**Product brief: solar powered sensor buoy**

**Who and why**
- A school ocean-science club wants a free-drifting buoy for the Southern Ocean. Students build it and follow its data.

**What it does**
- Reads air pressure, sea temperature and position every hour, and reports by satellite eight times a day.
- Pressure matters most: one failed pressure sensor must not end the readings.
- Runs for four months (2,900 h) without useful sun. Recharges when the noon sun stands only 10° above the horizon.
- Rights itself after any capsize.

**Size and handling**
- At most 250 mm across and 300 mm high over everything, and 2.2 kg, for freight and launching by hand.
- Stands unaided on a deck that leans by 15°.
- Survives a 100 N push straight down on its top.
- Is easily seen from a ship.
- Stays off in freight and starts on deck without being opened.
- Can be opened again in the workshop without damage.

**Environment**
- Sea water, air from −20 to 45 °C, rolling 15° each way.
- IP68 at 5 m, again and again, because waves and drogue pull it under.

**Must fit**
- Our drogue: four 5 mm lines that pull up to 15° off the vertical. A steep wave pulls 200 N, which one line may carry alone.
- Our satellite modem: a 45 × 45 mm board with an SMA socket.
- Its antenna: 18.5 mm in diameter, 48 mm long, SMA, with a clear view of the sky.

**Volume and cost**
- Two buoys a year.
- At most €1,200 each in materials, bought parts and outside work, with no tooling to pay off.
- Our workshop has hand tools, a drill press, a soldering bench and a filament printer with a 210 mm bed. Other work may be sent out.

**Design reasoning**

**What the sea asks**

Three cases set the design: a capsize, a ducking to 5 m (0.5 bar), and 200 N on one drogue line. A 2 kg buoy of this size has only about 19 N of reserve buoyancy, so the drogue will hold it under while a crest passes. Every seal must therefore work under water.

The energy need is small. Sleep takes 0.3 mA. Receiver and controller take 91 mA for a minute an hour, or 1.5 mA. Eight two-minute sessions at 200 mA add 2.2 mA. The mean is 4 mA; I allow 0.02 W.

**Choices weighed**

| Choice | Option | Figures | Result |
|---|---|---|---|
| Hull | Drum, 240 mm across, 100 mm high | Upside down it draws 43 mm, with its metacentre 105 mm above the lid. Its centre of mass cannot be that high | Stays capsized |
| | Upright tube, 150 × 240 mm | Metacentre 68 mm above its base | Needs its centre of mass 52 mm below mid-height |
| | 200 mm sphere | Buoyancy acts through the centre | Chosen: needs its mass below the centre, a little further down because of the flange |
| Three panels, sun at 10° | Flat on top | 3 × sin 10° = 0.52 of one panel | Weak in winter |
| | Upright | 0.85 to 0.98, but at most 0.5 with the sun at 60° | Weak in summer |
| | Tilted by 45° | 0.78 to 0.94, and 1.8 at 60° | Chosen |
| Pressure | Hull breathes through a membrane | Damp air enters at each cooling | Wets the boards |
| | Closed hull, ducted barometers | Only a hose sees the weather | Chosen |
| Shells | Filament | 222 mm flange, 210 mm bed | Does not fit |
| | Moulded | Two tools for two buoys a year | Breaks the cost aim |
| | Sintered nylon | No tool | Chosen |

**Keeping the weight low**

The lower half of a 200 mm sphere displaces 2.09 l, or 2.15 kg of sea water, so the buoy floats with its seam just clear. A 286 g steel plate lies on the sole, 78 mm below the centre. It lowers the centre of mass by 0.286 × 78 / 1.99 = 11 mm. The batteries, 48 mm down, add 7 mm. I estimate 23 mm in all. Mild steel is cheap and stays dry, so paint is enough.

**Four months in the dark**

Six 18650 cells hold 20 Ah. Four fifths of that at 3.7 V and 0.02 W lasts 2,960 h. Four cells would last only 2,670 h even at 4 mA. They are bought as two welded packs, so nobody in the club welds cells. A thermistor stops charging near freezing. A failed cell can still vent gas and burst the closed hull, so the upper shell has an M12 relief valve in a corner facet. It opens outward at 0.3 bar, well over the 0.09 bar of warm air, and at 5 m the sea presses it shut. At 0.3 bar the air lifts the crown with 0.03 × π × 94² = 830 N; with the O-ring's 1.3 kN that takes 2.1 kN of the flange screws' 4 kN. No buoy is released until air blown through the valve's 6 mm bore has shown that it keeps pace with a failing cell.

**Outside pressure, dry barometers**

A port in one corner facet leads to a blind riser that climbs under the facet and drains back. A PTFE membrane closes its upper end. The riser works as a diving bell: of 4.5 cm³ of trapped air, 2 lie below the membrane, so it stays dry to (4.5 / 2.5 − 1) × 10 m = 8 m upright. At 15° of heel that falls to about 1.8 m, and then the membrane itself holds back the water: it lets none in below 1 bar, against 0.5 bar at 5 m. One silicone hose leads to a cap over the first barometer, and a second hose on to the other.

**The seam**

The hull splits at its equator, because the 170 mm electronics deck must pass. A soft 184 × 4 mm O-ring sits in a 3.1 mm groove, squeezed by 22 %. Closing it takes about 1.3 kN. Eight M5 screws at 0.5 N m give 0.5 / (0.2 × 0.005) = 500 N each, 4 kN together. The nylon flange creeps, so the clamp left after a soak at 45 °C is to be measured; it must stay above the 2.1 kN. A lip centres the halves and a key clocks them. Outside the ring, a bead of removable silicone is the second barrier; a plastic wedge in the seam's V peels it apart.

At 5 m the 4 mm spherical wall carries 0.05 × 100 / (2 × 4) = 0.6 MPa. A panel facet, taken as a clamped disc of 61 mm radius, sees 0.75 × 0.05 × 61² / 4² = 9 MPa.

**Drogue, foot and probe**

Each line is hitched round a bar inside a flared dish, so nothing stands out below the foot. The bar spans 23 mm and is 9 mm thick at its waist. With fixed ends it sees 200 × 23 / 8 / 71.6 = 8 MPa. The foot is 60 mm across with a 2 mm edge radius. With the centre of mass 77 mm up, it tips at atan(28 / 77), about 20°. The steel water probe stands in a flooded pocket in the foot, sealed by an O-ring and 30 mm of potting.

**Antenna and position**

A bought M25 gland seals and steadies the antenna. A bracket under the crown carries its jack and takes a push on top: 33 N on each of three arms gives about 21 MPa, of sintered PA12's roughly 45 MPa. The GPS board stands on tall posts, above the water line and under a corner facet, where no panel covers it.

**Pieces**

| Piece | Material | Process and what it asks |
|---|---|---|
| Shells | PA12 | Sintered, epoxy-sealed, painted yellow; seal faces polished |
| Panel frames | PA12 | Sintered, painted |
| Vent retainer, sensor caps | PA12 | Sintered, sealed; ducts cleared by wire |
| Antenna bracket | PA12 | Sintered with the shells |
| Ballast plate | S235 | Laser cut, drilled, painted |
| Battery platform, electronics carrier | PETG | Club's own printer; flat underside, posts up |
| Cell pads | Foam | Laser cut |
| Main board | FR4 | Two layers, hand soldered, coated |

Both decks fit the 210 mm bed, which keeps them out of the outside bill. The panels, gland, relief valve, probe, hoses, modules, screws and heat-set inserts are bought.

**Leads**

The panel pairs and the coaxial lead run in one loom, tied at both ends. Its bow lets the crown lie beside the lower shell. The vent hose is longer, so the loom takes any pull. Leads from below rise through two open notches in the electronics deck. On the main board, sockets of different duties differ in size or number of ways.

**Assembly and service**

1. Pot the probe; screw in ballast and battery platform; lay in the packs.
2. Lower the wired electronics deck past the hanging leads.
3. Fit panels, vent, relief valve, gland and antenna to the crown.
4. Lay in the O-ring, then connect the crown.
5. Leak-test and ship on the O-ring alone, with the packs unplugged.
6. At the port, tape on a magnet that holds the buoy off through a Hall switch, plug in the packs, tie in fresh desiccant, apply the silicone and bolt up. Removing the magnet starts the buoy.

**Check against the brief**

| Target | Verdict |
|---|---|
| Hourly readings, eight reports a day | To be tested |
| One barometer may fail | Met for the sensors: two, on separate buses and regulators. They share one membrane and hose, so a blocked duct stops both; the brief asks only about a failed sensor, but a port, membrane and hose for the second would cure this too |
| 2,900 h without sun | To be tested in the cold, which takes capacity from the cells; 2,960 h on paper with 20 Ah, but missed at 0.02 W if the packs hold under 19.6 Ah |
| Recharge at 10° sun | Missed in near-freezing water, which stops charging: before release the packs need cells that may be charged down to −20 °C, as the air over the crown can chill them below the water's temperature, with the thermistor's cut-off set to suit. Such cells hold less, so the 2,900 h must be worked out again; in milder water, to be tested |
| Self-righting | To be tested; the margin is thin in the last 5° from upside down, so each buoy is weighed and capsized; one that stays down needs a heavier ballast plate, within the 2.2 kg |
| 250 × 300 mm | Met: 222 × 258 mm |
| 2.2 kg | Met: 1.90 kg, about 1.99 kg with cables and coats |
| Deck leaning by 15° | Met: tips at 19 to 20° |
| 100 N on top | To be tested: the bracket sees only 21 MPa, but the bought antenna and its jack carry the push too |
| Easily seen | Yellow paint; range to be tested |
| Off in freight, started closed | Packs unplugged, then magnet; daylight on the panels and switching through the hull to be tested |
| Reopening | To be tested on a cured seam |
| −20 to 45 °C | To be tested; the closed air stands 0.14 bar under to 0.09 bar over the weather |
| IP68 at 5 m, rolling 15° | To be tested |
| Drogue, 200 N at 15° | One pull met: 8 MPa against roughly 45 MPa. Months of waves aren't shown: a wet eye must pass a cyclic pull test before release. The line touches only the bar up to 19° from the hull's axis; when hull and line lean apart it also rubs on the rounded lip, so wear is to be tested |
| Modem and antenna | Sizes met: the deck seats 45 × 45 mm, the gland grips 13 to 19 mm. The modem's hole and socket places are assumed, to be checked on the club's board; the gland covers the antenna's lowest 13 mm, so the link is to be tested |
| €1,200, no tooling | No tooling; not costed, so the €1,200 isn't shown until prices for bought parts, materials and outside work are added up |

One limit remains: the temperature and humidity module reads the closed hull, so it warns of damp but does not measure the weather. The model still lacks the cells that may be charged down to −20 °C with the thermistor's cut-off to suit.

design.py (build123d, millimetres) builds the pieces and their assembly, and ends with product, the parts list, where each made piece names the folder of its shop programs. Its other words: bodies: what moves as one, the first standing still; joins: how the copies of a body hold; joints: a tree, each at 0 in the pose drawn; rocks: how it rocks; cables: drawn only; order: each copy with the way it comes from, and how far; show: about six seconds of the product at work; in_place: wound, tied or threaded where it sits; yearly: how many are made in a year; spec: the ratings, loads, sizes and flows of such a product. Part 1 of 2:

FILE: design.py
"""Solar drifting weather buoy: a 200 mm printed hull with three solar panels and a satellite antenna."""

import math

from build123d import *

# Heights count from the sphere's centre, azimuths from +x.

# Hull
HULL_R = 100
UPPER_WALL = 4
LOWER_WALL = 4
FLANGE_D = 222
FLANGE_T = 5
SEAM_CHAMFER = 1.5
BOLT_CIRCLE_D = 210
BOLT_COUNT = 8
FIRST_BOLT = 30
BOLT_HOLE_D = 5.8  # ISO 273 coarse
LEAD_IN = 0.5

# Equator: a rim inside each shell carries the centring lip, the key, the O-ring and the sealant's channel
RIM_BORE_R = 91
RIM_H = 6
RIM_FOOT_Z = -10
ORING_BORE = 184
ORING_CORD = 4  # soft, 50 Shore A, so that it follows a printed face and 1.3 kN closes the flange
GROOVE_W = 5.6
GROOVE_DEPTH = 3.1  # squeezes the cord by 22 %, by 15 to 30 % over the print's scatter, and it fills 72 % of the groove
ORING_R = (ORING_BORE + ORING_CORD) / 2
CHANNEL_R = 99.5
CHANNEL_W = 3
CHANNEL_DEPTH = 0.8
LIP_PLAY = 0.5
LIP_OUTER_R = RIM_BORE_R - LIP_PLAY
LIP_INNER_R = 88
LIP_H = 4
KEY_AZIMUTH = 90
KEY_W = 6

# Crown: three panel facets that meet at the corners of the land, and three corner facets between them
FACET_TILT = 45
FACET_DISTANCE = 79
FACET_WALL = 9  # from the facet's plane inward, panel pockets included
PANEL_AZIMUTHS = (-90, 30, 150)
CORNER_AZIMUTHS = (-150, -30, 90)
LAND_Z = 88
LAND_WALL = 6
TILT_SIN, TILT_COS = math.sin(math.radians(FACET_TILT)), math.cos(math.radians(FACET_TILT))
LAND_CORNER_R = 2 * (FACET_DISTANCE - LAND_Z * TILT_COS) / TILT_SIN
CORNER_DISTANCE = LAND_CORNER_R * TILT_SIN + LAND_Z * TILT_COS

# Solar panels and their frames
FRAME_SIDE = 76
FRAME_T = 5
FRAME_PLAY = 0.4
EAR_R = 8.5
EAR_OFFSET = 40
WINDOW_SIDE = 62
WINDOW_CHAMFER = 0.5
PANEL_SIDE = 66
PANEL_T = 3
PANEL_PLAY = 0.5
WEAVE_PITCH = 1
WEAVE_DEPTH = 0.2
PANEL_HOLE_D = 9  # passes the lead's plug
BED_T = 1  # elastic sealant under the panel
PIP_D = 3  # four pips on the pocket's floor keep the bed's thickness
PIP_PITCH = 58
POTTING_PLAY = 0.05

# Air port; its edges count up the slope from the middle of the corner facet
PORT_AZIMUTH = -150
PORT_W = 15
PORT_TOP = -15.3
PORT_BOTTOM = -23
PORT_DEPTH = 5.5
PORT_SPLAY = 35  # of its cheeks
PORT_FALL = 6  # of its floor, outward

# Barometer vent: a blind riser climbs from the port under the facet, and drains back through it. The membrane closes its upper end
# and looks down it, so that spray runs off. Behind it lie only a hose and the two barometers' caps, and the hull does not breathe:
# under water the riser is a diving bell. Of its 4.5 cm3 of trapped air, 2 lie below the membrane, which stays dry to 8 m upright
# and to 1.8 m at 15 degrees of heel. Depths count from the facet
RISER_W = 13
RISER_DEPTHS = (2.5, 15.5)
RISER_WALL = 3
VENT_Y = 9  # the riser's end, up the slope
VENT_SEAT_D = 19
VENT_SEAT_DEPTH = 17
VENT_SOCKET_L = 4
MEMBRANE_D = 10.2
MEMBRANE_OPEN_D = 5.5
MEMBRANE_T = 0.3
MEMBRANE_DEPTH = sum(RISER_DEPTHS) / 2
RETAINER_PLAY = 0.5
RETAINER_D = VENT_SEAT_D - 2 * RETAINER_PLAY
RETAINER_T = 5
BLADE_W = RISER_W - 2 * RETAINER_PLAY
BLADE_T = 4
PLENUM_DEPTH = 0.5

# Air duct to the barometers: silicone hose 2 x 4 on printed barbs, and a cap over each sensor
HOSE_D = 4
HOSE_BORE = 2
HOSE_END_D = 4.6
HOSE_END_BORE = 2.75  # stretched over a barb's shank
HOSE_BEND_R = 12
HOSE_COIL = ((-48, -44), (36, 14))  # two corners of the vent hose's slack
HOSE_COIL_Z = (28, 14)
LINK_TURN_Y = -14
LINK_Z = 5
DUCT_D = 1.2
BARB_D = (2.8, 3.2, 2.4)  # shank, ridge, tip
BARB_L = 7
BARB_CONE_L = 3
BARB_PITCH = 6
SENSOR_CAP_D = 9
SENSOR_CAP_H = 4.5
SENSOR_CAP_WALL = 2

# Relief valve M12x1.5, in the corner facet over the key: it lets a failed cell's gas out at 0.3 bar, and the sea presses it shut
VALVE_AZIMUTH = 90
VALVE_Y = -16  # down the slope, where a 24 mm socket has room inside
VALVE_THREAD_D = 12
VALVE_PITCH = 1.5
VALVE_THREAD_L = 12
VALVE_HOLE_D = 12.5
VALVE_BORE_D = 6
VALVE_AF = 17
VALVE_HEX_H = 6
VALVE_POPPET_D = 10
VALVE_NUT_H = 5
VALVE_WASHER = (16.5, 12, 2)
VALVE_WASHER_SQUEEZE = 0.4

# Cable gland M25x1.5; its heights count from the underside of its hexagon
GLAND_THREAD_D = 25
GLAND_PITCH = 1.5
GLAND_THREAD_L = 15
GLAND_HOLE_D = 25.5
GLAND_BORE_D = 19.5
GLAND_AF = 33
GLAND_HEX_H = 7
GLAND_WASHER_D = 32.5
GLAND_WASHER_T = 2.5
GLAND_WASHER_SQUEEZE = 0.5
GLAND_Z = LAND_Z + GLAND_WASHER_T - GLAND_WASHER_SQUEEZE
CAP_THREAD_D = 28
CAP_THREAD_TOP = 23
CAP_D = 34.6
CAP_BOTTOM = 9.7
CAP_SHOULDER = 27
CAP_TOP = 32
RIB_COUNT = 36
RIB_D = 36
RIB_W = 2.1
RIB_SPAN = (11.2, 26.2)
FINGER_COUNT = 8
FIRST_FINGER_SLOT = 30
FINGER_D = 23.2
FINGER_SLOT = 1
FINGER_TOP = 33.4
SLEEVE_D = 22.6
SLEEVE_TOP = 30
SLEEVE_SQUEEZE = 0.8  # on the diameter, with the cap tight
LOCKNUT_AF = 32
LOCKNUT_H = 6
LOCKNUT_ROOM_D = 44  # takes a 32 mm socket

# Antenna
ANTENNA_D = 18.5
ANTENNA_L = 48
ANTENNA_EDGE_R = 1.8
ANTENNA_SEAT = 20

# SMA connectors, 1/4-36 UNS
SMA_D = 6.35
SMA_PITCH = 0.706
SMA_ENGAGED = 4
SMA_AF = 8
SMA_BODY_L = 7
SMA_FERRULE_D = 4.4
SMA_L = 15
SMA_THREAD_L = 9
SMA_HEX_H = 3
SMA_NUT_H = 2

# Antenna bracket: a tube that stands up inside the gland and carries the antenna on its bulkhead jack
BRACKET_Z = 72
BRACKET_T = 4
BRACKET_HUB_D = 25
BRACKET_SCREW_R = 29
BRACKET_BOSS_D = 10
BRACKET_BORE_D = 11
BRACKET_DECK_T = 2.5
JACK_PLAY = 0.6
JACK_Z = GLAND_Z + ANTENNA_SEAT + SMA_ENGAGED - SMA_THREAD_L

# Foot, sole and flooded probe pocket
FOOT_D = 60  # flat, so that the buoy stands on a deck that leans by 19 degrees
FOOT_EDGE_R = 2
CENTRE_Z = HULL_R
SOLE_Z = -82
POCKET_D = 20
POCKET_TOP_Z = -86
FLOOD_DUCT_D = 5

# Drogue eyes: a round, waisted bar across a dish that flares downward and has a rounded lip. A 5 mm line that pulls
# up to 19 degrees off the vertical, any way, touches the bar alone; it is hitched on, so that it bends and does not slide
EYE_COUNT = 4
FIRST_EYE = 30
EYE_POLAR = 32
EYE_CENTRE_R = 92
EYE_BAR_D = (9, 11)  # waist, ends
EYE_BAR_L = 27
EYE_DISH_R = 11
EYE_FLARE = 15
EYE_LIP_R = 2.5

# Ballast: a steel plate on the sole, notched round the eyes' pads. The finished buoy weighs 1.99 kg and draws 96 mm, with its centre of mass
# 23 mm under the seam. Upside down it floats so deep that the flange no longer steadies it, and it turns back by itself
BALLAST_D = 90
BALLAST_T = 8
BALLAST_PLAY = 0.5
BALLAST_NOTCH_R = 18
BALLAST_CORNER_R = 2
BALLAST_SCREW_R = 22

# Water probe: its tip rests on a bar across the pocket's mouth, and an O-ring seals on its bare sheath.
# Above the ring the well is potted: 10 mm of bare steel, the whole heat-shrink collar and 5 mm of cable
PROBE_D = 6
PROBE_BARE_L = 26.5
PROBE_COLLAR_D = 8
PROBE_COLLAR_L = 15
PROBE_HOLE_D = 6.8
PROBE_STOP = (5, 2.5)
PROBE_RING_CORD = 2
PROBE_SEAT_D = 9.2  # squeezes the cord by 20 %
PROBE_SEAT_DEPTH = 2.6
WELL_D = 11
WELL_Z = (-81, -51)
WELL_BOSS_D = 22
WELL_NECK_D = 14  # it stands up between the packs
WELL_TAPER_Z = (-73, -64)
PROBE_COLLAR_Z = PROBE_STOP[1] + PROBE_BARE_L - CENTRE_Z

# Heat-set inserts and the screws in them; a bought board is the jig for its own inserts
INSERT_L = 4
INSERT_HOLE_DEPTH = 6
DECK_INSERT_L = 5.7
DECK_HOLE_DEPTH = 7.5
DECK_WASHER = (7, 3.2, 0.5)  # ISO 7089 M3
CLEARANCE_M3 = 3.8
BOARD_BOSS_D = 9
MODULE_BOSS_D = 7
HULL_BOSS_D = 11

# Battery: six 18650 cells, welded and sleeved in two packs
CELL_D = 18.7  # over the sleeve
CELL_PITCH = 18.3
CELLS_A_PACK = 3
PACK_L = 67
PACK_WEB_T = 15
PACK_X = -2  # trims the buoy upright
PACK_YS = (-35.5, 35.5)
PACK_LEAD_Z = 14
PACK_W = (CELLS_A_PACK - 1) * CELL_PITCH + CELL_D
THERMISTOR_SIZE = (12, 5, 1.2)
THERMISTOR_X = -26

# Battery platform
PLATFORM_Z = -62
PLATFORM_T = 5
PLATFORM_R = 75.5
PLATFORM_BEVEL = 4
PLATFORM_SCREWS = ((58, 5), (47, -35), (-52, 27), (-58, -5))  # uneven, so that it fits one way only
POST_D = 8
POST_CIRCLE_R = 70
POST_AZIMUTHS = (0, 80, 170, 256)  # no two stand opposite, so the carrier takes both pins one way only
POST_SPAN = 8  # degrees from a post's screw to its other end
PIN_D = 5
PIN_HOLE_D = 6
WELL_HOLE_D = 16
TRAY_PLAY = 0.5
TRAY_WALL = 2
TRAY_H = 11
SPACER_L = 10
SPACER_PITCH = 44
PLATFORM_TOP = PLATFORM_Z + PLATFORM_T
CELL_Z = PLATFORM_TOP + CELL_D / 2
THERMISTOR_Y = PACK_YS[0] + CELL_PITCH

# Electronics carrier
CARRIER_Z = -35
CARRIER_T = 4
CARRIER_R = 85
STANDOFF_H = 6
PAD_SIZE = (30, 56, 5)
PAD_CORNER_R = 3
NOTCH_X = -63
NOTCH_Y = 32
NOTCH_W = 22
NOTCH_CORNER_R = 3
LEAD_RISE_X = -68
CARRIER_TOP = CARRIER_Z + CARRIER_T
DECK_Z = CARRIER_TOP + STANDOFF_H

# Desiccant: three bags stand on the carrier, each against a fence, where they go in last and are changed first
DESICCANT_SIZE = (16, 40, 42)
DESICCANT_X = -70.5
DESICCANT_TURNS = (0, 90, -90)
PLINTH_H = 4
FENCE_SIZE = (5.5, 12, 30)
FENCE_BRIDGE_T = 2
DESICCANT_TIE_Z = -6

# Cable ties, and the two slotted anchors of the crown's loom: a tongue under the antenna bracket and a post on the carrier
TIE_W = 2.5
TIE_T = 1
ANCHOR_SIDE = 8
ANCHOR_BRIDGE_T = 3
ANCHOR_END = 4  # beyond the tie's middle
ANCHOR_FOOT_W = 16
CROWN_TIE_Z = 56
DECK_TIE_Z = 18
DECK_ANCHOR = (42, 2)  # the middle of the face that the loom lies on

# Main board; places on it count from its middle
PCB_T = 1.6
BOARD_SIZE = (80, 120)
BOARD_CORNER_R = 4
BOARD_X = -22
BOARD_HOLE_PITCH = (70, 110)
BOARD_HOLE_D = 3.7
BOARD_REST_PITCH = (72, 34)
REST_D = 4
HEADER_PITCH = 2.54
HEADER_H = 2.5
HEADER_PIN = 0.64
HEADER_DRILL = 1
PIN_TAIL = 3
# Modules: size, place, header rows along y as (middle in x, middle in y, pins).
# The controller has the Feather standard's rows; the others are Adafruit's 4755, 5580, 4816 and 5665, each with one row along an edge.
# Those four rows and their pin orders are to be checked against the modules in hand before the board is ordered
MODULES = {
    "Controller module": ((22.86, 50.8), (12, -30), ((10.16, 0, 16), (-10.16, 5.08, 12))),
    "Charger module": ((33, 38), (-4.5, 36), ((13.97, 0, 11),)),
    "Fuel gauge module": ((20.3, 25.4), (-10.5, 2), ((7.62, 0, 6),)),
    "Barometer module": ((17.8, 25.4), (21.5, 44), ((-6.35, 0, 8),)),
    "Humidity module": ((17.8, 25.4), (-10.5, -25), ((6.35, 0, 5),)),
}
# Foam tape under the free edges of the modules that carry sockets or hoses
TAPE_SIZE = (5, 20, HEADER_H)
TAPES = {"Charger module": -12, "Fuel gauge module": -6.5, "Barometer module": 6}
# The gauge senses the battery at one of its side-entry JST PH sockets
GAUGE_SOCKET = (7.6, 8, 5.5)
GAUGE_NOSE = (5, 5.8, 4)
GAUGE_MOUTH = (-10.15, 4.5)
# The larger parts on each module: x, y, length in x, length in y, height
MODULE_PARTS = {
    "Controller module": ((0, 15, 13.2, 16.6, 2.4), (0, -21.7, 9, 7.4, 3.2), (0, -4, 4, 4, 1), (-7.5, -14, 7.6, 8, 5.5), (4, -13, 3, 4, 2)),
    "Charger module": ((3, 0, 3, 3, 1), (-12.8, 8, 7.4, 9, 3.2), (-9.5, -6, 14, 9, 11), (3, 15, 8, 7.6, 5.5), (3, -15, 8, 7.6, 5.5)),
    "Fuel gauge module": ((2, 0, 2, 2, 0.8), *[(GAUGE_MOUTH[0] + GAUGE_SOCKET[0] / 2, side * GAUGE_MOUTH[1], *GAUGE_SOCKET) for side in (-1, 1)]),
    "Barometer module": ((1, 0, 2, 2, 0.8), (1, 10.5, 6, 4.25, 2.9), (1, -10.5, 6, 4.25, 2.9)),
    "Humidity module": ((-1, 0, 1.5, 1.5, 0.5), (-1, 10.5, 6, 4.25, 2.9), (-1, -10.5, 6, 4.25, 2.9)),
}
# JST top-entry series: pitch, end margin, depth, height, drill
JST = {"XH": (2.5, 2.45, 5.75, 7, 1), "PH": (2, 1.95, 4.5, 6, 0.75), "ZH": (1.5, 1.5, 3.5, 4.5, 0.73)}
JST_WALL = 0.5
JST_FLOOR = 1.5
JST_OFFSET = 0.5
JST_PIN = 0.5
PLUG_PROUD = 2
PLUG_GRIP = 0.06
SOCKET_X = 35
SOLAR_SOCKET_YS = (-9, 0, 9)
BATTERY_SOCKET_YS = (-35, 35)
SENSOR_SOCKET_Y = 25
GAUGE_SOCKET_Y = -9

# Satellite modem, GPS board and second barometer
MODEM_SIDE = 45
MODEM_AT = (43.5, 32.5)
MODEM_HOLE_PITCH = 38.7
MODEM_SMA_Y = -18
MODEM_SMA_H = 9.5
MODEM_HEADER_X = 19.8
PICOBLADE_SIZE = (3.2, 14.25, 4.7)
PICOBLADE_PITCH = 1.25
PICOBLADE_WAYS = 10
# The modem's header has the RockBLOCK 9603's pins, counted from its +y end. In the order of the main board's socket
# the lead takes lithium-ion supply, ground, serial in, serial out, sleep and network
MODEM_PINS = {"red": 9, "black": 10, "yellow": 6, "orange": 1, "green": 7, "blue": 4}
GPS_SIDE = 40.6
GPS_AT = (46, -28)
GPS_HOLE_PITCH = 35.6
GPS_HOLE_D = 3.2
GPS_Z = 14
GPS_POST_D = (11, 8)
SMALL_HOLE_D = 2.7
BAROMETER_SIZE = (25.4, 17.8)
BAROMETER_HOLE_PITCH = (20.3, 12.7)
SH_SIZE = (4.25, 6, 2.9)
SH_NOSE = (3, 4.9, 1.9)
SIDE_GRIP_L = 2
SH_PITCH = 1

# Sockets on the main board: series, ways, places; each row of pins runs along y
SOCKETS = {
    "Battery": ("XH", 2, [(-SOCKET_X, y) for y in BATTERY_SOCKET_YS]),
    "Solar": ("PH", 2, [(SOCKET_X, y) for y in SOLAR_SOCKET_YS]),
    "Thermistor": ("ZH", 2, [(-SOCKET_X, -SENSOR_SOCKET_Y)]),
    "Probe": ("PH", 3, [(-SOCKET_X, SENSOR_SOCKET_Y)]),
    "Gauge": ("ZH", 3, [(-SOCKET_X, GAUGE_SOCKET_Y)]),
    "GPS": ("PH", 4, [(SOCKET_X, GPS_AT[1])]),
    "Modem": ("PH", 6, [(SOCKET_X, MODEM_AT[1])]),
}

# Standard fasteners: ISO 4762 head diameter, key and socket depth; ISO 4032 M5; ISO 7092 M5
CAP_HEADS = {2.5: (4.5, 2, 1.3), 3: (5.5, 2.5, 1.6), 5: (8.5, 4, 2.7)}
NUT_AF = 8
NUT_H = 4.7
NUT_TURN = 30
WASHER_D = 9
WASHER_BORE = 5.3
WASHER_T = 1

# Leads
WIRE_D = 1.3
BATTERY_WIRE_D = 1.6
SIGNAL_WIRE_D = 0.9
PROBE_CABLE_D = 3.5
PROBE_BEND_R = 12
COAX_D = 2.5
# The three panel pairs lie round the coaxial lead in a spiral wrap, which holds one bow between the two ties, clear of the GPS patch.
# The bow lets the crown be lifted 200 mm, or laid beside the lower shell
LOOM_D = COAX_D + 2 * WIRE_D
WRAP_T = 0.5
LOOM_BEND_R = 20
LOOM_BOW_R = 40
LOOM_ENTRIES = (-90, 0, 180)  # the sides from which the pairs join it

ON_BASE = (Align.CENTER, Align.CENTER, Align.MIN)
UNDER_TOP = (Align.CENTER, Align.CENTER, Align.MAX)
UP, DOWN, RIGHT, LEFT = Vector(0, 0, 1), Vector(0, 0, -1), Vector(1, 0, 0), Vector(-1, 0, 0)
BACK, FRONT = Vector(0, 1, 0), Vector(0, -1, 0)


def polar(radius, azimuth, z=0):
    return Vector(radius * math.cos(math.radians(azimuth)), radius * math.sin(math.radians(azimuth)), z)


def chord(radius, z):
    """Radius of a sphere's section at height z."""
    return math.sqrt(radius**2 - z**2)


def facet(azimuth, distance):
    """A sloping plane of the crown: x level, y up the slope, z outward."""
    normal = polar(TILT_SIN, azimuth, TILT_COS)
    return Plane(normal * distance, x_dir=polar(1, azimuth + 90), z_dir=normal)


def vent_plane(depth):
    """A plane under the port's facet, at the riser's end: y up the slope, z into the hull."""
    port = facet(PORT_AZIMUTH, CORNER_DISTANCE)
    return Plane(port.from_local_coords((0, VENT_Y, -depth)), x_dir=-port.x_dir, z_dir=-port.z_dir)


def valve_plane():
    """The relief valve's place on its corner facet: y up the slope, z outward."""
    corner = facet(VALVE_AZIMUTH, CORNER_DISTANCE)
    return Plane(corner.from_local_coords((0, VALVE_Y, 0)), x_dir=corner.x_dir, z_dir=corner.z_dir)


def port_run(depth):
    """How far up the facet the port's floor and roof have come at that depth."""
    return depth / math.tan(math.radians(FACET_TILT - PORT_FALL))


def corners(centre, pitch_x, pitch_y):
    return [(centre[0] + i * pitch_x / 2, centre[1] + j * pitch_y / 2) for i in (-1, 1) for j in (-1, 1)]


def row(count, pitch):
    return [(k - (count - 1) / 2) * pitch for k in range(count)]


BOLTS = [polar(BOLT_CIRCLE_D / 2, FIRST_BOLT + k * 360 / BOLT_COUNT) for k in range(BOLT_COUNT)]
POSTS = [tuple(polar(POST_CIRCLE_R, azimuth))[:2] for azimuth in POST_AZIMUTHS]
POST_ENDS = [tuple(polar(POST_CIRCLE_R, azimuth + POST_SPAN))[:2] for azimuth in POST_AZIMUTHS]
PINS = POST_ENDS[1::2]
EYE_AZIMUTHS = [FIRST_EYE + k * 360 / EYE_COUNT for k in range(EYE_COUNT)]
EYES = [polar(EYE_CENTRE_R * math.sin(math.radians(EYE_POLAR)), azimuth, -EYE_CENTRE_R * math.cos(math.radians(EYE_POLAR))) for azimuth in EYE_AZIMUTHS]
BALLAST_SCREWS = [tuple(polar(BALLAST_SCREW_R, azimuth))[:2] for azimuth in EYE_AZIMUTHS]
BRACKET_SCREWS = [tuple(polar(BRACKET_SCREW_R, azimuth))[:2] for azimuth in CORNER_AZIMUTHS]
BOARD_SCREWS = corners((BOARD_X, 0), *BOARD_HOLE_PITCH)
MODEM_SCREWS = corners(MODEM_AT, MODEM_HOLE_PITCH, MODEM_HOLE_PITCH)
GPS_SCREWS = corners(GPS_AT, GPS_HOLE_PITCH, GPS_HOLE_PITCH)
BAROMETER_SCREWS = corners(GPS_AT, *BAROMETER_HOLE_PITCH)
SENSOR_CAP_AT = Vector(BOARD_X, 0, DECK_Z + 2 * PCB_T + HEADER_H) + Vector(MODULES["Barometer module"][1]) + Vector(MODULE_PARTS["Barometer module"][0][:2])
END_CAP_AT = Vector(*GPS_AT, DECK_Z + PCB_T)


def faceted_dome(radius, panel_distance, corner_distance, land_z):
    """Half a sphere, cut by the six facets and the land."""
    with BuildPart() as dome:
        Sphere(radius, arc_size1=0, rotation=(0, 0, KEY_AZIMUTH), align=Align.NONE)
        split(bisect_by=Plane.XY.offset(land_z), keep=Keep.BOTTOM)
        for azimuth in PANEL_AZIMUTHS:
            split(bisect_by=facet(azimuth, panel_distance), keep=Keep.BOTTOM)
        for azimuth in CORNER_AZIMUTHS:
            split(bisect_by=facet(azimuth, corner_distance), keep=Keep.BOTTOM)
    return dome.part


def riser_side():
    """The plane through the middle of the port and its riser: x up the slope, y outward."""
    port = facet(PORT_AZIMUTH, CORNER_DISTANCE)
    return Plane(port.origin, x_dir=port.y_dir, z_dir=port.x_dir)


def crown_room():
    """The dry room in the upper shell, less the rim, the backs of the panel pockets and the bosses of the antenna bracket and the vent."""
    radius = HULL_R - UPPER_WALL
    dome = faceted_dome(radius, FACET_DISTANCE - UPPER_WALL, CORNER_DISTANCE - UPPER_WALL, LAND_Z - LAND_WALL)
    back = frame_outline(FRAME_PLAY + UPPER_WALL)
    with BuildPart() as room:
        add(dome)
        with BuildSketch(Plane.YZ):
            Polygon((RIM_BORE_R + LEAD_IN, 0), (HULL_R, 0), (HULL_R, RIM_H + HULL_R - RIM_BORE_R), (RIM_BORE_R, RIM_H), (RIM_BORE_R, LEAD_IN), align=None)
        revolve(axis=Axis.Z, mode=Mode.SUBTRACT)
        with BuildSketch(*[facet(azimuth, FACET_DISTANCE) for azimuth in PANEL_AZIMUTHS]):
            add(back)
            # Above the ears the three backs run together, and leave no crevice for powder
            with Locations((0, EAR_R + FACET_WALL)):
                Rectangle(2 * HULL_R, HULL_R, align=(Align.CENTER, Align.MIN))
        extrude(amount=-FACET_WALL, mode=Mode.SUBTRACT)
        Cylinder(LOCKNUT_ROOM_D / 2, LAND_Z - LAND_WALL, align=ON_BASE)
        with Locations(*[(x, y, BRACKET_Z) for x, y in BRACKET_SCREWS]):
            Cylinder(BRACKET_BOSS_D / 2, LAND_Z - BRACKET_Z, align=ON_BASE, mode=Mode.SUBTRACT)
        with Locations(vent_plane(0)):
            Cylinder(VENT_SEAT_D / 2 + RISER_WALL, VENT_SEAT_DEPTH + VENT_SOCKET_L, align=ON_BASE, mode=Mode.SUBTRACT)
        sill, depth = PORT_BOTTOM - RISER_WALL / math.sin(math.radians(FACET_TILT - PORT_FALL)), RISER_DEPTHS[1] + RISER_WALL
        with BuildSketch(riser_side()):
            Polygon((sill, 0), (sill + port_run(depth), -depth), (VENT_Y, -depth), (VENT_Y, 0), align=None)
        extrude(amount=RISER_W / 2 + RISER_WALL, both=True, mode=Mode.SUBTRACT)
    return room.part


def blade_outline(width):
    """The round-topped blade of the vent retainer, or its niche, seen up the riser; the seat lies at y = 0."""
    with BuildSketch() as outline:
        Rectangle(width, VENT_SEAT_DEPTH - MEMBRANE_DEPTH, align=(Align.CENTER, Align.MAX))
        with Locations((0, MEMBRANE_DEPTH - VENT_SEAT_DEPTH)):
            Circle(width / 2)
    return outline.sketch


def air_way():
    """The port with its splayed cheeks, the riser behind it, and the retainer's niche and seat."""
    port, (roof, floor) = facet(PORT_AZIMUTH, CORNER_DISTANCE), RISER_DEPTHS
    seat, niche = vent_plane(VENT_SEAT_DEPTH), blade_outline(RISER_W)
    with BuildPart() as way:
        for depth in (-1, PORT_DEPTH):
            with BuildSketch(port.offset(-depth)):
                with Locations((0, PORT_BOTTOM + port_run(depth))):
                    Rectangle(PORT_W - 2 * depth * math.tan(math.radians(PORT_SPLAY)), PORT_TOP - PORT_BOTTOM, align=(Align.CENTER, Align.MIN))
        loft(ruled=True)
        with BuildSketch(riser_side()):
            Polygon((PORT_BOTTOM + port_run(PORT_DEPTH), -PORT_DEPTH), (PORT_BOTTOM + port_run(floor), -floor), (VENT_Y, -floor), (VENT_Y, -roof), (PORT_TOP + port_run(roof), -roof), align=None)
        extrude(amount=RISER_W / 2, both=True)
        # The niche lies off the seat's middle, so that the retainer goes in one way only
        with BuildSketch(Plane(seat.origin, x_dir=seat.x_dir, z_dir=-seat.y_dir).offset(MEMBRANE_T + RETAINER_PLAY)):
            add(niche)
        extrude(amount=-(BLADE_T + MEMBRANE_T + 2 * RETAINER_PLAY))
        with Locations(seat):
            Cylinder(VENT_SEAT_D / 2, VENT_SOCKET_L + 1, align=ON_BASE)
    return way.part


def frame_outline(play=0):
    with BuildSketch() as outline:
        Rectangle(FRAME_SIDE + 2 * play, FRAME_SIDE + 2 * play)
        with GridLocations(2 * EAR_OFFSET, 0, 2, 1):
            Circle(EAR_R + play)
    return outline.sketch


def make_upper_shell():
    # The flange is wider than the shop's filament bed, so both shells are sintered nylon
    dome, room, pocket = faceted_dome(HULL_R, FACET_DISTANCE, CORNER_DISTANCE, LAND_Z), crown_room(), frame_outline(FRAME_PLAY)
    panel_facets = [facet(azimuth, FACET_DISTANCE) for azimuth in PANEL_AZIMUTHS]
    vent = air_way()
    with BuildPart() as shell:
        Cylinder(FLANGE_D / 2, FLANGE_T, align=ON_BASE, rotation=(0, 0, KEY_AZIMUTH))
        chamfer(shell.edges().sort_by(Axis.Z)[0], SEAM_CHAMFER)
        add(dome)
        add(room, mode=Mode.SUBTRACT)
        # The key that drops into the notch of the lower shell's lip
        with Locations(Pos(polar(LIP_INNER_R, KEY_AZIMUTH, LEAD_IN + LIP_PLAY)) * Rot(0, 0, KEY_AZIMUTH)):
            Box(UPPER_WALL, KEY_W, LIP_H, align=(Align.MIN, Align.CENTER, Align.MIN))
        with Locations(*BOLTS):
            Hole(BOLT_HOLE_D / 2)
        with Locations((0, 0, LAND_Z)):
            CounterSinkHole(GLAND_HOLE_D / 2, GLAND_HOLE_D / 2 + LEAD_IN, LAND_WALL, 90)
        with Locations(valve_plane()):
            Hole(VALVE_HOLE_D / 2, UPPER_WALL + 1)
        with Locations(*[(x, y, BRACKET_Z) for x, y in BRACKET_SCREWS]):
            Cylinder(insert_d(3) / 2, DECK_HOLE_DEPTH, align=ON_BASE, mode=Mode.SUBTRACT)
        # Panel pockets, each with a hole for the lead and four pips
        with BuildSketch(*panel_facets):
            add(pocket)
        extrude(amount=-FRAME_T, mode=Mode.SUBTRACT)
        with Locations(*panel_facets):
            Hole(PANEL_HOLE_D / 2, FACET_WALL + 1)
        with Locations(*[plane.offset(-FRAME_T) for plane in panel_facets]):
            with GridLocations(PIP_PITCH, PIP_PITCH, 2, 2):
                Cylinder(PIP_D / 2, BED_T, align=ON_BASE)
        add(vent, mode=Mode.SUBTRACT)
    return shell.part


def eye_dish(wall=0):
    """The room round an eye's bar, which flares downward; with wall, the pad that covers it inside the hull."""
    radius = EYE_DISH_R + wall
    shoulder = polar(radius, EYE_FLARE)
    mouth = shoulder + polar(2 * radius, EYE_FLARE - 90)
    with BuildPart() as dish:
        with BuildSketch(Plane.XZ):
            with BuildLine():
                RadiusArc((0, radius), shoulder, radius)
                Polyline(shoulder, mouth, (0, mouth.Y), (0, radius))
            make_face()
        revolve(axis=Axis.Z)
    return dish.part


def eye_bar():
    """A round bar along y, whose waist keeps the line in its middle."""
    waist, end, half = EYE_BAR_D[0] / 2, EYE_BAR_D[1] / 2, EYE_BAR_L / 2
    with BuildPart() as bar:
        with BuildSketch():
            with BuildLine():
                ThreePointArc((end, -half), (waist, 0), (end, half))
                Polyline((end, half), (0, half), (0, -half), (end, -half))
            make_face()
        revolve(axis=Axis.Y)
    return bar.part


def eye_places():
    """The middle of each drogue eye, with x outward and z up."""
    return [Pos(eye) * Rot(0, 0, azimuth) for eye, azimuth in zip(EYES, EYE_AZIMUTHS)]


def sole_bosses():
    """What stands up round the sole: a pad over each eye, and the bosses under the battery platform."""
    pad = eye_dish(LOWER_WALL)
    with BuildPart() as bosses:
        with Locations(*eye_places()):
            add(pad)
        with Locations(*[(x, y, PLATFORM_Z) for x, y in PLATFORM_SCREWS]):
            Cylinder(HULL_BOSS_D / 2, HULL_R, align=UNDER_TOP)
        Sphere(HULL_R - LOWER_WALL / 2, rotation=(0, 90, 0), mode=Mode.INTERSECT)
    return bosses.part


def make_lower_shell():
    inner_r, foot_r, flange_r = HULL_R - LOWER_WALL, FOOT_D / 2, FLANGE_D / 2
    bosses, dish, bar = sole_bosses(), eye_dish(), eye_bar()
    with BuildPart() as shell:
        with BuildSketch(Plane.YZ) as profile:
            with BuildLine():
                foot = Polyline((0, POCKET_TOP_Z), (POCKET_D / 2, POCKET_TOP_Z), (POCKET_D / 2, -CENTRE_Z), (foot_r, -CENTRE_Z), (foot_r, -chord(HULL_R, foot_r)))
                skin = RadiusArc(foot @ 1, (chord(HULL_R, FLANGE_T), -FLANGE_T), -HULL_R)
                rim = Polyline(skin @ 1, (flange_r, -FLANGE_T), (flange_r, -SEAM_CHAMFER), (flange_r - SEAM_CHAMFER, 0), (LIP_OUTER_R, 0),
                               (LIP_OUTER_R, LIP_H - 2 * LEAD_IN), (LIP_OUTER_R - 2 * LEAD_IN, LIP_H), (LIP_INNER_R, LIP_H), (LIP_INNER_R, -RIM_H),
                               (chord(inner_r, RIM_FOOT_Z), RIM_FOOT_Z))
                wall = RadiusArc(rim @ 1, (chord(inner_r, SOLE_Z), SOLE_Z), inner_r)
                Polyline(wall @ 1, (WELL_BOSS_D / 2, SOLE_Z), (WELL_BOSS_D / 2, WELL_TAPER_Z[0]), (WELL_NECK_D / 2, WELL_TAPER_Z[1]), (WELL_NECK_D / 2, WELL_Z[1]), (0, WELL_Z[1]), foot @ 0)
            make_face()
            fillet(profile.vertices().sort_by_distance((foot_r, -CENTRE_Z, 0))[0], FOOT_EDGE_R)
            # O-ring groove, and outside it the channel that gives the sealant its thickness
            with Locations((ORING_R, 0)):
                Rectangle(GROOVE_W, 2 * GROOVE_DEPTH, mode=Mode.SUBTRACT)
            with Locations((CHANNEL_R, 0)):
                Rectangle(CHANNEL_W, 2 * CHANNEL_DEPTH, mode=Mode.SUBTRACT)
        revolve(axis=Axis.Z)
        with Locations(Pos(polar(LIP_INNER_R, KEY_AZIMUTH, LEAD_IN)) * Rot(0, 0, KEY_AZIMUTH)):
            Box(2 * UPPER_WALL, KEY_W + 2 * LIP_PLAY, LIP_H, align=ON_BASE, mode=Mode.SUBTRACT)
        with Locations(*BOLTS):
            Hole(BOLT_HOLE_D / 2)
        add(bosses)
        with Locations(*[(x, y, PLATFORM_Z) for x, y in PLATFORM_SCREWS], *[(x, y, SOLE_Z) for x, y in BALLAST_SCREWS]):
            Hole(insert_d(3) / 2, DECK_HOLE_DEPTH)
        # Drogue eyes
        with Locations(*eye_places()):
            add(dish, mode=Mode.SUBTRACT)
        fillet(shell.edges(Select.LAST).filter_by(lambda edge: abs((edge @ 0.5).length - HULL_R) < 0.01), EYE_LIP_R)
        with Locations(*eye_places()):
            add(bar)
        # Potting well, the O-ring's seat in its floor, the probe's hole, and the bar on which its tip rests
        with Locations((0, 0, WELL_Z[1])):
            CounterBoreHole(PROBE_HOLE_D / 2, WELL_D / 2, WELL_Z[1] - WELL_Z[0], WELL_Z[1] - POCKET_TOP_Z)
        with Locations((0, 0, WELL_Z[0])):
            CounterSinkHole(PROBE_SEAT_D / 2, PROBE_SEAT_D / 2 + LEAD_IN, PROBE_SEAT_DEPTH, 90)
        with Locations((0, 0, -CENTRE_Z)):
            Box(POCKET_D + LOWER_WALL, *PROBE_STOP, align=ON_BASE)
        # Ducts between the eyes, which let the air out of the pocket
        with Locations(*[Rot(0, 0, azimuth + 180 / EYE_COUNT) * Pos(0, 0, POCKET_TOP_Z - FLOOD_DUCT_D / 2 - LEAD_IN) * Rot(0, 90, 0) for azimuth in EYE_AZIMUTHS]):
            Cylinder(FLOOD_DUCT_D / 2, HULL_R, align=ON_BASE, mode=Mode.SUBTRACT)
    return shell.part


def make_ballast_plate():
    """Centred by the probe's well; it goes in any way round and either side up."""
    with BuildPart() as plate:
        with BuildSketch() as outline:
            Circle(BALLAST_D / 2)
            with Locations(*[(eye.X, eye.Y) for eye in EYES]):
                Circle(BALLAST_NOTCH_R, mode=Mode.SUBTRACT)
            fillet(outline.vertices(), BALLAST_CORNER_R)
            Circle(WELL_BOSS_D / 2 + BALLAST_PLAY, mode=Mode.SUBTRACT)
        extrude(amount=BALLAST_T)
        with Locations(*BALLAST_SCREWS):
            Hole(CLEARANCE_M3 / 2)
    return plate.part


def make_panel_frame():
    outline = frame_outline()
    with BuildPart() as frame:
        with BuildSketch():
            add(outline)
            Rectangle(WINDOW_SIDE, WINDOW_SIDE, mode=Mode.SUBTRACT)
        extrude(amount=FRAME_T)
        chamfer(frame.faces().sort_by(Axis.Z)[-1].inner_wires()[0].edges(), WINDOW_CHAMFER)
        # Rebate over the panel's rim: the panel's nest, in which it goes into the pocket
        Box(PANEL_SIDE + 2 * PANEL_PLAY, PANEL_SIDE + 2 * PANEL_PLAY, BED_T + PANEL_T, align=ON_BASE, mode=Mode.SUBTRACT)
        chamfer(frame.faces().sort_by(Axis.Z)[0].edges(), LEAD_IN)
    return frame.part


def barb():
    """A hose barb along z, without its bore."""
    shank, ridge, tip = (d / 2 for d in BARB_D)
    with BuildPart() as spigot:
        with BuildSketch(Plane.XZ):
            Polygon((0, 0), (shank, 0), (shank, BARB_L - BARB_CONE_L), (ridge, BARB_L - BARB_CONE_L), (tip, BARB_L), (0, BARB_L), align=None)
        revolve(axis=Axis.Z)
    return spigot.part


def make_vent_retainer():
    """A plug whose blade carries the membrane at the riser's end. A shallow plenum backs the membrane, and a duct leads from it to the barb."""
    outline, spigot, middle = blade_outline(BLADE_W), barb(), MEMBRANE_DEPTH - VENT_SEAT_DEPTH
    with BuildPart() as retainer:
        Cylinder(RETAINER_D / 2, RETAINER_T, align=ON_BASE)
        chamfer(retainer.edges().filter_by(GeomType.CIRCLE), LEAD_IN)
        with BuildSketch(Plane.XZ):
            add(outline)
        extrude(amount=-BLADE_T)
        with Locations((0, BLADE_T / 2, RETAINER_T)):
            add(spigot)
        with Locations(Plane.XZ * Pos(0, middle)):
            CounterBoreHole(DUCT_D / 2, MEMBRANE_OPEN_D / 2, PLENUM_DEPTH, BLADE_T - DUCT_D)
        with Locations((0, BLADE_T / 2, RETAINER_T + BARB_L)):
            Hole(DUCT_D / 2, RETAINER_T + BARB_L - middle + DUCT_D)
    return retainer.part


def sensor_cap(barb_count):
    """A cap that is bedded in epoxy round a pressure sensor, with its barbs in a row along y."""
    spigot, places = barb(), [(0, y, SENSOR_CAP_H) for y in row(barb_count, BARB_PITCH)]
    with BuildPart() as cap:
        for d, height, mode in ((SENSOR_CAP_D, SENSOR_CAP_H, Mode.ADD), (SENSOR_CAP_D - 2 * SENSOR_CAP_WALL, SENSOR_CAP_H - SENSOR_CAP_WALL, Mode.SUBTRACT)):
            with BuildSketch():
                if barb_count > 1:
                    SlotCenterToCenter((barb_count - 1) * BARB_PITCH, d, rotation=90)
                else:
                    Circle(d / 2)
            extrude(amount=height, mode=mode)
        with Locations(*places):
            add(spigot)
            Hole(DUCT_D / 2)
    return cap.part


def make_sensor_cap():
    """On the main barometer; the air goes on from it to the second."""
    return sensor_cap(2)


def make_sensor_end_cap():
    return sensor_cap(1)


def make_antenna_bracket():
    """Sets the antenna's height and takes a blow on its top, so that the gland only seals and steadies it."""
    seat, tie, face = JACK_Z - BRACKET_Z, CROWN_TIE_Z - BRACKET_Z, BRACKET_BORE_D / 2
    with BuildPart() as bracket:
        Cylinder(ANTENNA_D / 2, seat + BRACKET_DECK_T, align=ON_BASE)
        chamfer(bracket.edges().sort_by(Axis.Z)[-1], LEAD_IN)
        with BuildSketch():
            Circle(BRACKET_HUB_D / 2)
            for screw in BRACKET_SCREWS:
                SlotCenterPoint(Vector(screw) / 2, screw, BRACKET_BOSS_D)
            with Locations(*BRACKET_SCREWS):
                Circle(CLEARANCE_M3 / 2, mode=Mode.SUBTRACT)
        extrude(amount=-BRACKET_T)
        # Bore for the lead, a hexagon that keeps the jack from turning, and the hole for its thread
        with Locations((0, 0, seat - SMA_HEX_H)):
            Cylinder(BRACKET_BORE_D / 2, seat + BRACKET_T, align=UNDER_TOP, mode=Mode.SUBTRACT)
        with BuildSketch(Plane.XY.offset(seat)):
            RegularPolygon((SMA_AF + JACK_PLAY) / 2, 6, major_radius=False)
        extrude(amount=-SMA_HEX_H, mode=Mode.SUBTRACT)
        Hole((SMA_D + JACK_PLAY) / 2)
        # Tongue to which the loom is tied
        with Locations((0, face, -BRACKET_T)):
            Box(ANCHOR_SIDE, ANCHOR_SIDE, ANCHOR_END - tie - BRACKET_T, align=(Align.CENTER, Align.MIN, Align.MAX))
        with Locations((0, face + ANCHOR_BRIDGE_T, tie)):
            Box(ANCHOR_SIDE, 2 * TIE_T, TIE_W + 1, align=(Align.CENTER, Align.MIN, Align.CENTER), mode=Mode.SUBTRACT)
    return bracket.part


def make_battery_platform():
    post_top = CARRIER_Z - PLATFORM_Z
    with BuildPart() as platform:
        Cylinder(PLATFORM_R, PLATFORM_T, align=ON_BASE)
        chamfer(platform.edges().sort_by(Axis.Z)[0], PLATFORM_BEVEL)
        # Tray round the two packs, and spacers that keep room for the probe's well and its cable between them
        length, width = PACK_L + 2 * TRAY_PLAY, PACK_YS[1] - PACK_YS[0] + PACK_W + 2 * TRAY_PLAY
        with BuildSketch(Plane.XY.offset(PLATFORM_T)):
            with Locations((PACK_X, 0)):
                RectangleRounded(length + 2 * TRAY_WALL, width + 2 * TRAY_WALL, TRAY_WALL)
                Rectangle(length, width, mode=Mode.SUBTRACT)
                with GridLocations(SPACER_PITCH, 0, 2, 1):
                    Rectangle(SPACER_L, width - 2 * PACK_W - 4 * TRAY_PLAY)
        extrude(amount=TRAY_H)
        chamfer(platform.edges().group_by(Axis.Z)[-1], LEAD_IN)
        # Posts under the carrier, long in the way of the rim; two carry its locating pins
        with BuildSketch(Plane.XY.offset(PLATFORM_T)):
            for post, end in zip(POSTS, POST_ENDS):
                SlotCenterPoint((Vector(post) + Vector(end)) / 2, end, POST_D)
        extrude(amount=post_top - PLATFORM_T)
        with Locations(*[(x, y, post_top) for x, y in PINS]):
            Cylinder(PIN_D / 2, CARRIER_T, align=ON_BASE)
        chamfer(platform.edges().group_by(Axis.Z)[-1], LEAD_IN)
        with Locations(*[(x, y, post_top) for x, y in POSTS]):
            Hole(insert_d(3) / 2, DECK_HOLE_DEPTH)
        with Locations(*PLATFORM_SCREWS):
            Hole(CLEARANCE_M3 / 2)
        Hole(WELL_HOLE_D / 2)
    return platform.part


def make_electronics_carrier():
    deck, gps_deck = DECK_Z - CARRIER_Z, GPS_Z - CARRIER_Z
    with BuildPart() as carrier:
        # Two open notches: the battery, thermistor and probe leads hang over the hull's rim, and the carrier goes down past them
        with BuildSketch():
            Circle(CARRIER_R)
            with Locations(*[(NOTCH_X, y) for y in row(2, 2 * NOTCH_Y)]):
                RectangleRounded(CARRIER_R, NOTCH_W, NOTCH_CORNER_R, align=(Align.MAX, Align.CENTER), mode=Mode.SUBTRACT)
        extrude(amount=CARRIER_T)
        chamfer(carrier.faces().filter_by(Plane.XY).edges(), LEAD_IN)
        # Standoffs for three boards, and rests under the main board's sockets
        with BuildSketch(Plane.XY.offset(CARRIER_T)):
            with Locations(*BOARD_SCREWS):
                Circle(BOARD_BOSS_D / 2)
            with Locations(*MODEM_SCREWS, *BAROMETER_SCREWS):
                Circle(MODULE_BOSS_D / 2)
            with Locations(*corners((BOARD_X, 0), *BOARD_REST_PITCH)):
                Circle(REST_D / 2)
        extrude(amount=STANDOFF_H)
        # Posts that lift the GPS patch above the water line, under a corner facet
        with Locations(*[(x, y, CARRIER_T) for x, y in GPS_SCREWS]):
            Cone(GPS_POST_D[0] / 2, GPS_POST_D[1] / 2, gps_deck - CARRIER_T, align=ON_BASE)
        for screws, height, size in ((BOARD_SCREWS, deck, 3), (GPS_SCREWS, gps_deck, 3), (MODEM_SCREWS + BAROMETER_SCREWS, deck, 2.5)):
            with Locations(*[(x, y, height) for x, y in screws]):
                Hole(insert_d(size) / 2, INSERT_HOLE_DEPTH)
        # Plinth and fence for each desiccant bag
        with Locations(*[Rot(0, 0, turn) * Pos(DESICCANT_X - DESICCANT_SIZE[0] / 2, 0, CARRIER_T) for turn in DESICCANT_TURNS]):
            Box(DESICCANT_SIZE[0], FENCE_SIZE[1], PLINTH_H, align=(Align.MIN, Align.CENTER, Align.MIN))
            Box(*FENCE_SIZE, align=(Align.MAX, Align.CENTER, Align.MIN))
            with Locations((-FENCE_BRIDGE_T, 0, DESICCANT_TIE_Z - CARRIER_TOP)):
                Box(2 * TIE_T, FENCE_SIZE[1], TIE_W + 1, align=(Align.MAX, Align.CENTER, Align.CENTER), mode=Mode.SUBTRACT)
        with Locations(*POSTS):
            Hole(CLEARANCE_M3 / 2)
        with Locations(*PINS):
            Hole(PIN_HOLE_D / 2)
        # Post to which the loom is tied
        (x, face), tie = DECK_ANCHOR, DECK_TIE_Z - CARRIER_Z
        side = [(ANCHOR_FOOT_W / 2, CARRIER_T), (ANCHOR_SIDE / 2, tie - ANCHOR_END), (ANCHOR_SIDE / 2, tie + ANCHOR_END)]
        with BuildSketch(Plane.XZ.offset(-face)):
            Polygon(*[(x + w, z) for w, z in side], *[(x - w, z) for w, z in side[::-1]], align=None)
        extrude(amount=ANCHOR_SIDE)
        with Locations((x, face - ANCHOR_BRIDGE_T, tie)):
            Box(ANCHOR_SIDE, 2 * TIE_T, TIE_W + 1, align=(Align.CENTER, Align.MAX, Align.CENTER), mode=Mode.SUBTRACT)
    return carrier.part


def make_cell_pad():
    """Foam strip that holds a pack down in its tray; it is squeezed by a third."""
    with BuildPart() as pad:
        with BuildSketch():
            RectangleRounded(*PAD_SIZE[:2], PAD_CORNER_R)
        extrude(amount=PAD_SIZE[2])
    return pad.part


def header_pins(name):
    """A module's pins about its middle, counted anticlockwise from pin 1."""
    return [(x, y + step) for x, y, count in MODULES[name][2] for step in row(count, math.copysign(HEADER_PITCH, x))]

def make_main_board():
    with BuildPart() as board:
        with BuildSketch():
            RectangleRounded(*BOARD_SIZE, BOARD_CORNER_R)
            with GridLocations(*BOARD_HOLE_PITCH, 2, 2):
                Circle(BOARD_HOLE_D / 2, mode=Mode.SUBTRACT)
            with Locations(*[(at[0] + x, at[1] + y) for name, (_, at, _) in MODULES.items() for x, y in header_pins(name)]):
                Circle(HEADER_DRILL / 2, mode=Mode.SUBTRACT)
            for series, ways, places in SOCKETS.values():
                with Locations(*[(x, y + step) for x, y in places for step in row(ways, JST[series][0])]):
                    Circle(JST[series][4] / 2, mode=Mode.SUBTRACT)
        extrude(amount=PCB_T)
    return board.part


# Bought parts


def make_solar_panel():
    lines = round(WINDOW_SIDE / WEAVE_PITCH) - 1
    with BuildPart() as panel:
        Box(PANEL_SIDE, PANEL_SIDE, PANEL_T, align=ON_BASE)
        for plane in (Plane.XZ, Plane.YZ):
            with BuildSketch(plane):
                with Locations(*[(x, PANEL_T) for x in row(lines, WEAVE_PITCH)]):
                    RegularPolygon(WEAVE_DEPTH, 4)
            extrude(amount=WINDOW_SIDE / 2, both=True, mode=Mode.SUBTRACT)
    return panel.part


def make_ring(outer_d, inner_d, height):
    with BuildPart() as ring:
        with BuildSketch():
            Circle(outer_d / 2)
            Circle(inner_d / 2, mode=Mode.SUBTRACT)
        extrude(amount=height)
    return ring.part


def make_panel_sealant():
    """The bed under a panel, which rises round its cut edge and pots its two wires in their hole."""
    side = PANEL_SIDE + 2 * PANEL_PLAY - POTTING_PLAY
    with BuildPart() as sealant:
        Box(side, side, BED_T + PANEL_T, align=ON_BASE)
        with Locations((0, 0, BED_T)):
            Box(PANEL_SIDE, PANEL_SIDE, PANEL_T, align=ON_BASE, mode=Mode.SUBTRACT)
        with GridLocations(PIP_PITCH, PIP_PITCH, 2, 2):
            Hole((PIP_D + POTTING_PLAY) / 2)
        Cylinder((PANEL_HOLE_D - POTTING_PLAY) / 2, FACET_WALL - FRAME_T, align=UNDER_TOP)
        with GridLocations(JST["PH"][0], 0, 2, 1):
            Hole(WIRE_D / 2)
    return sealant.part


def make_membrane():
    with BuildPart() as membrane:
        Cylinder(MEMBRANE_D / 2, MEMBRANE_T, align=ON_BASE)
    return membrane.part


def make_oring(bore, cord):
    with BuildPart() as ring:
        Torus((bore + cord) / 2, cord / 2)
    return ring.part


def make_hose(route):
    """A hose from the foot of one barb to the foot of another, bent round the corners of its route. Its ends are stretched over the barbs."""
    ends = [Plane(route[0], z_dir=route[1] - route[0]), Plane(route[-1], z_dir=route[-2] - route[-1])]
    with BuildPart() as hose:
        with BuildLine():
            FilletPolyline(*route, radius=HOSE_BEND_R)
        with BuildSketch(ends[0]):
            Circle(HOSE_D / 2)
            Circle(HOSE_BORE / 2, mode=Mode.SUBTRACT)
        sweep()
        with Locations(*ends):
            Cylinder(HOSE_END_D / 2, BARB_L, align=ON_BASE)
            Cylinder(HOSE_END_BORE / 2, BARB_L, align=ON_BASE, mode=Mode.SUBTRACT)
    return hose.part


def make_vent_hose():
    """From the retainer once round under the loom's bow, and down to the main barometer. It is longer than the loom, which takes the pull of a lifted crown."""
    seat = vent_plane(VENT_SEAT_DEPTH)
    start, end = seat.from_local_coords((0, BLADE_T / 2, RETAINER_T)), SENSOR_CAP_AT + Vector(0, BARB_PITCH / 2, SENSOR_CAP_H)
    (left, front), (right, middle), (high, low) = *HOSE_COIL, HOSE_COIL_Z
    entry = start + seat.z_dir * (start.Z - high) / TILT_COS
    coil = [(entry.X, front, high), (left, front, high), (left, end.Y, high), (right, end.Y, high), (right, middle, (high + low) / 2), (end.X, middle, low), (end.X, end.Y, low)]
    return make_hose([start, entry, *map(Vector, coil), end])


def make_link_hose():
    """From the main barometer over the board, and in under the GPS board to the second."""
    start, end = SENSOR_CAP_AT + Vector(0, -BARB_PITCH / 2, SENSOR_CAP_H), END_CAP_AT + UP * SENSOR_CAP_H
    return make_hose([start, Vector(start.X, start.Y, LINK_Z), Vector(start.X, LINK_TURN_Y, LINK_Z), Vector(end.X, end.Y, LINK_Z), end])


def make_gland_body():
    bore, seat, cap, finger, grip = GLAND_BORE_D / 2, SLEEVE_D / 2, CAP_THREAD_D / 2, FINGER_D / 2, ANTENNA_D / 2
    with BuildPart() as body:
        with BuildSketch(Plane.XZ):
            Polygon((bore, -GLAND_THREAD_L), (GLAND_THREAD_D / 2 - 1, -GLAND_THREAD_L), (GLAND_THREAD_D / 2, 1 - GLAND_THREAD_L), (GLAND_THREAD_D / 2, 0), (cap, 0),
                    (cap, CAP_THREAD_TOP), (finger, CAP_TOP - 1), (finger, FINGER_TOP - 0.8), (finger - 0.8, FINGER_TOP), (grip, FINGER_TOP), (grip, SLEEVE_TOP),
                    (grip + 1, SLEEVE_TOP), (seat, CAP_THREAD_TOP), (seat, ANTENNA_SEAT), (bore, ANTENNA_SEAT), align=None)
        revolve(axis=Axis.Z)
        with BuildSketch():
            RegularPolygon(GLAND_AF / 2, 6, major_radius=False)
            Circle(bore, mode=Mode.SUBTRACT)
        extrude(amount=GLAND_HEX_H)
        with BuildSketch(Plane.XY.offset(CAP_THREAD_TOP + 1)):
            with PolarLocations(finger, FINGER_COUNT, FIRST_FINGER_SLOT):
                Rectangle(8, FINGER_SLOT)
        extrude(amount=FINGER_TOP - CAP_THREAD_TOP, mode=Mode.SUBTRACT)
    return body.part


def make_gland_sleeve():
    bore = (ANTENNA_D - SLEEVE_SQUEEZE) / 2
    with BuildPart() as sleeve:
        with BuildSketch(Plane.XZ):
            Polygon((bore, ANTENNA_SEAT), (SLEEVE_D / 2, ANTENNA_SEAT), (SLEEVE_D / 2, CAP_THREAD_TOP), (ANTENNA_D / 2 + 1, SLEEVE_TOP), (bore, SLEEVE_TOP), align=None)
        revolve(axis=Axis.Z)
    return sleeve.part


def make_gland_cap():
    outer, thread, mouth = CAP_D / 2, CAP_THREAD_D / 2, FINGER_D / 2
    with BuildPart() as cap:
        with BuildSketch(Plane.XZ) as profile:
            Polygon((thread, CAP_BOTTOM), (outer, CAP_BOTTOM), (outer, CAP_SHOULDER), (outer - 3, CAP_TOP - 1), (mouth, CAP_TOP), (mouth, CAP_TOP - 1), (thread, CAP_THREAD_TOP), align=None)
            fillet(profile.vertices().sort_by_distance((outer - 3, CAP_TOP - 1, 0))[0], 5)
            fillet(profile.vertices().sort_by_distance((outer, CAP_SHOULDER, 0))[0], 2)
        revolve(axis=Axis.Z)
        with BuildSketch(Plane.XY.offset(RIB_SPAN[0])):
            with PolarLocations(RIB_D / 2, RIB_COUNT):
                Rectangle(RIB_D - CAP_D, RIB_W, align=(Align.MAX, Align.CENTER))
        extrude(amount=RIB_SPAN[1] - RIB_SPAN[0])
    return cap.part


def make_nut(across_flats, height, thread_d):
    corner_r = across_flats / math.sqrt(3)
    with BuildPart() as nut:
        with BuildSketch(Plane.XZ):
            Polygon((thread_d / 2, 0), (across_flats / 2 - 0.1, 0), (corner_r + 0.1, LEAD_IN), (corner_r + 0.1, height - LEAD_IN), (across_flats / 2 - 0.1, height), (thread_d / 2, height), align=None)
        revolve(axis=Axis.Z)
        with BuildSketch():
            RegularPolygon(corner_r, 6)
        extrude(amount=height, mode=Mode.INTERSECT)
    return nut.part


def make_relief_valve():
    """Drawn shut: the poppet lies in the top of the hexagon, and the bore leads up to its seat."""
    with BuildPart() as valve:
        with BuildSketch():
            RegularPolygon(VALVE_AF / 2, 6, major_radius=False)
        extrude(amount=VALVE_HEX_H)
        Cylinder(VALVE_THREAD_D / 2, VALVE_THREAD_L, align=UNDER_TOP)
        chamfer(valve.edges().sort_by(Axis.Z)[0], LEAD_IN)
        with Locations((0, 0, -VALVE_THREAD_L)):
            Cylinder(VALVE_BORE_D / 2, VALVE_THREAD_L + VALVE_HEX_H / 3, align=ON_BASE, mode=Mode.SUBTRACT)
        with BuildSketch(Plane.XY.offset(VALVE_HEX_H)):
            Circle(VALVE_POPPET_D / 2 + LEAD_IN)
            Circle(VALVE_POPPET_D / 2, mode=Mode.SUBTRACT)
        extrude(amount=-VALVE_HEX_H / 3, mode=Mode.SUBTRACT)
    return valve.part


def make_antenna():
    with BuildPart() as antenna:
        Cylinder(ANTENNA_D / 2, ANTENNA_L, align=ON_BASE)
        fillet(antenna.edges().sort_by(Axis.Z)[-1], ANTENNA_EDGE_R)
        Cylinder(SMA_D / 2, SMA_ENGAGED, align=ON_BASE, mode=Mode.SUBTRACT)
    return antenna.part


def make_sma_jack():
    """The bulkhead end of the coaxial lead; its shoulder lies at z = 0, and the lead leaves along -z."""
    with BuildPart() as jack:
        with BuildSketch():
            RegularPolygon(SMA_AF / 2, 6, major_radius=False)
        extrude(amount=-SMA_HEX_H)
        Cylinder(SMA_FERRULE_D / 2, SMA_L, align=UNDER_TOP)
        Cylinder(SMA_D / 2, SMA_THREAD_L, align=ON_BASE)
    return jack.part


def make_sma_plug():
    """A crimped end of the coaxial lead, which leaves along +z."""
    with BuildPart() as plug:
        with BuildSketch():
            RegularPolygon(SMA_AF / 2, 6, major_radius=False)
        extrude(amount=SMA_BODY_L)
        Cylinder(SMA_FERRULE_D / 2, SMA_L, align=ON_BASE)
        Cylinder(SMA_D / 2, SMA_ENGAGED, align=ON_BASE, mode=Mode.SUBTRACT)
    return plug.part


def make_water_probe():
    with BuildPart() as probe:
        Cylinder(PROBE_D / 2, PROBE_BARE_L, align=UNDER_TOP)
        fillet(probe.edges().sort_by(Axis.Z)[0], 2)
        Cylinder(PROBE_COLLAR_D / 2, PROBE_COLLAR_L, align=ON_BASE)
    return probe.part


def make_probe_potting():
    """Fills the well from the O-ring up, round sheath, collar and cable."""
    collar = PROBE_COLLAR_Z - WELL_Z[0]
    with BuildPart() as potting:
        Cylinder((WELL_D - POTTING_PLAY) / 2, WELL_Z[1] - WELL_Z[0], align=ON_BASE)
        Hole(PROBE_CABLE_D / 2)
        Cylinder((PROBE_D + POTTING_PLAY) / 2, collar, align=ON_BASE, mode=Mode.SUBTRACT)
        with Locations((0, 0, collar)):
            Cylinder((PROBE_COLLAR_D + POTTING_PLAY) / 2, PROBE_COLLAR_L, align=ON_BASE, mode=Mode.SUBTRACT)
    return potting.part


def make_battery_pack():
    """Three cells along x, welded in parallel with their protector and shrunk into a sleeve."""
    with BuildPart() as pack:
        with BuildSketch(Plane.YZ):
            with GridLocations(CELL_PITCH, 0, CELLS_A_PACK, 1):
                Circle(CELL_D / 2)
            Rectangle(PACK_W - CELL_D, PACK_WEB_T)
        extrude(amount=PACK_L / 2, both=True)
    return pack.part
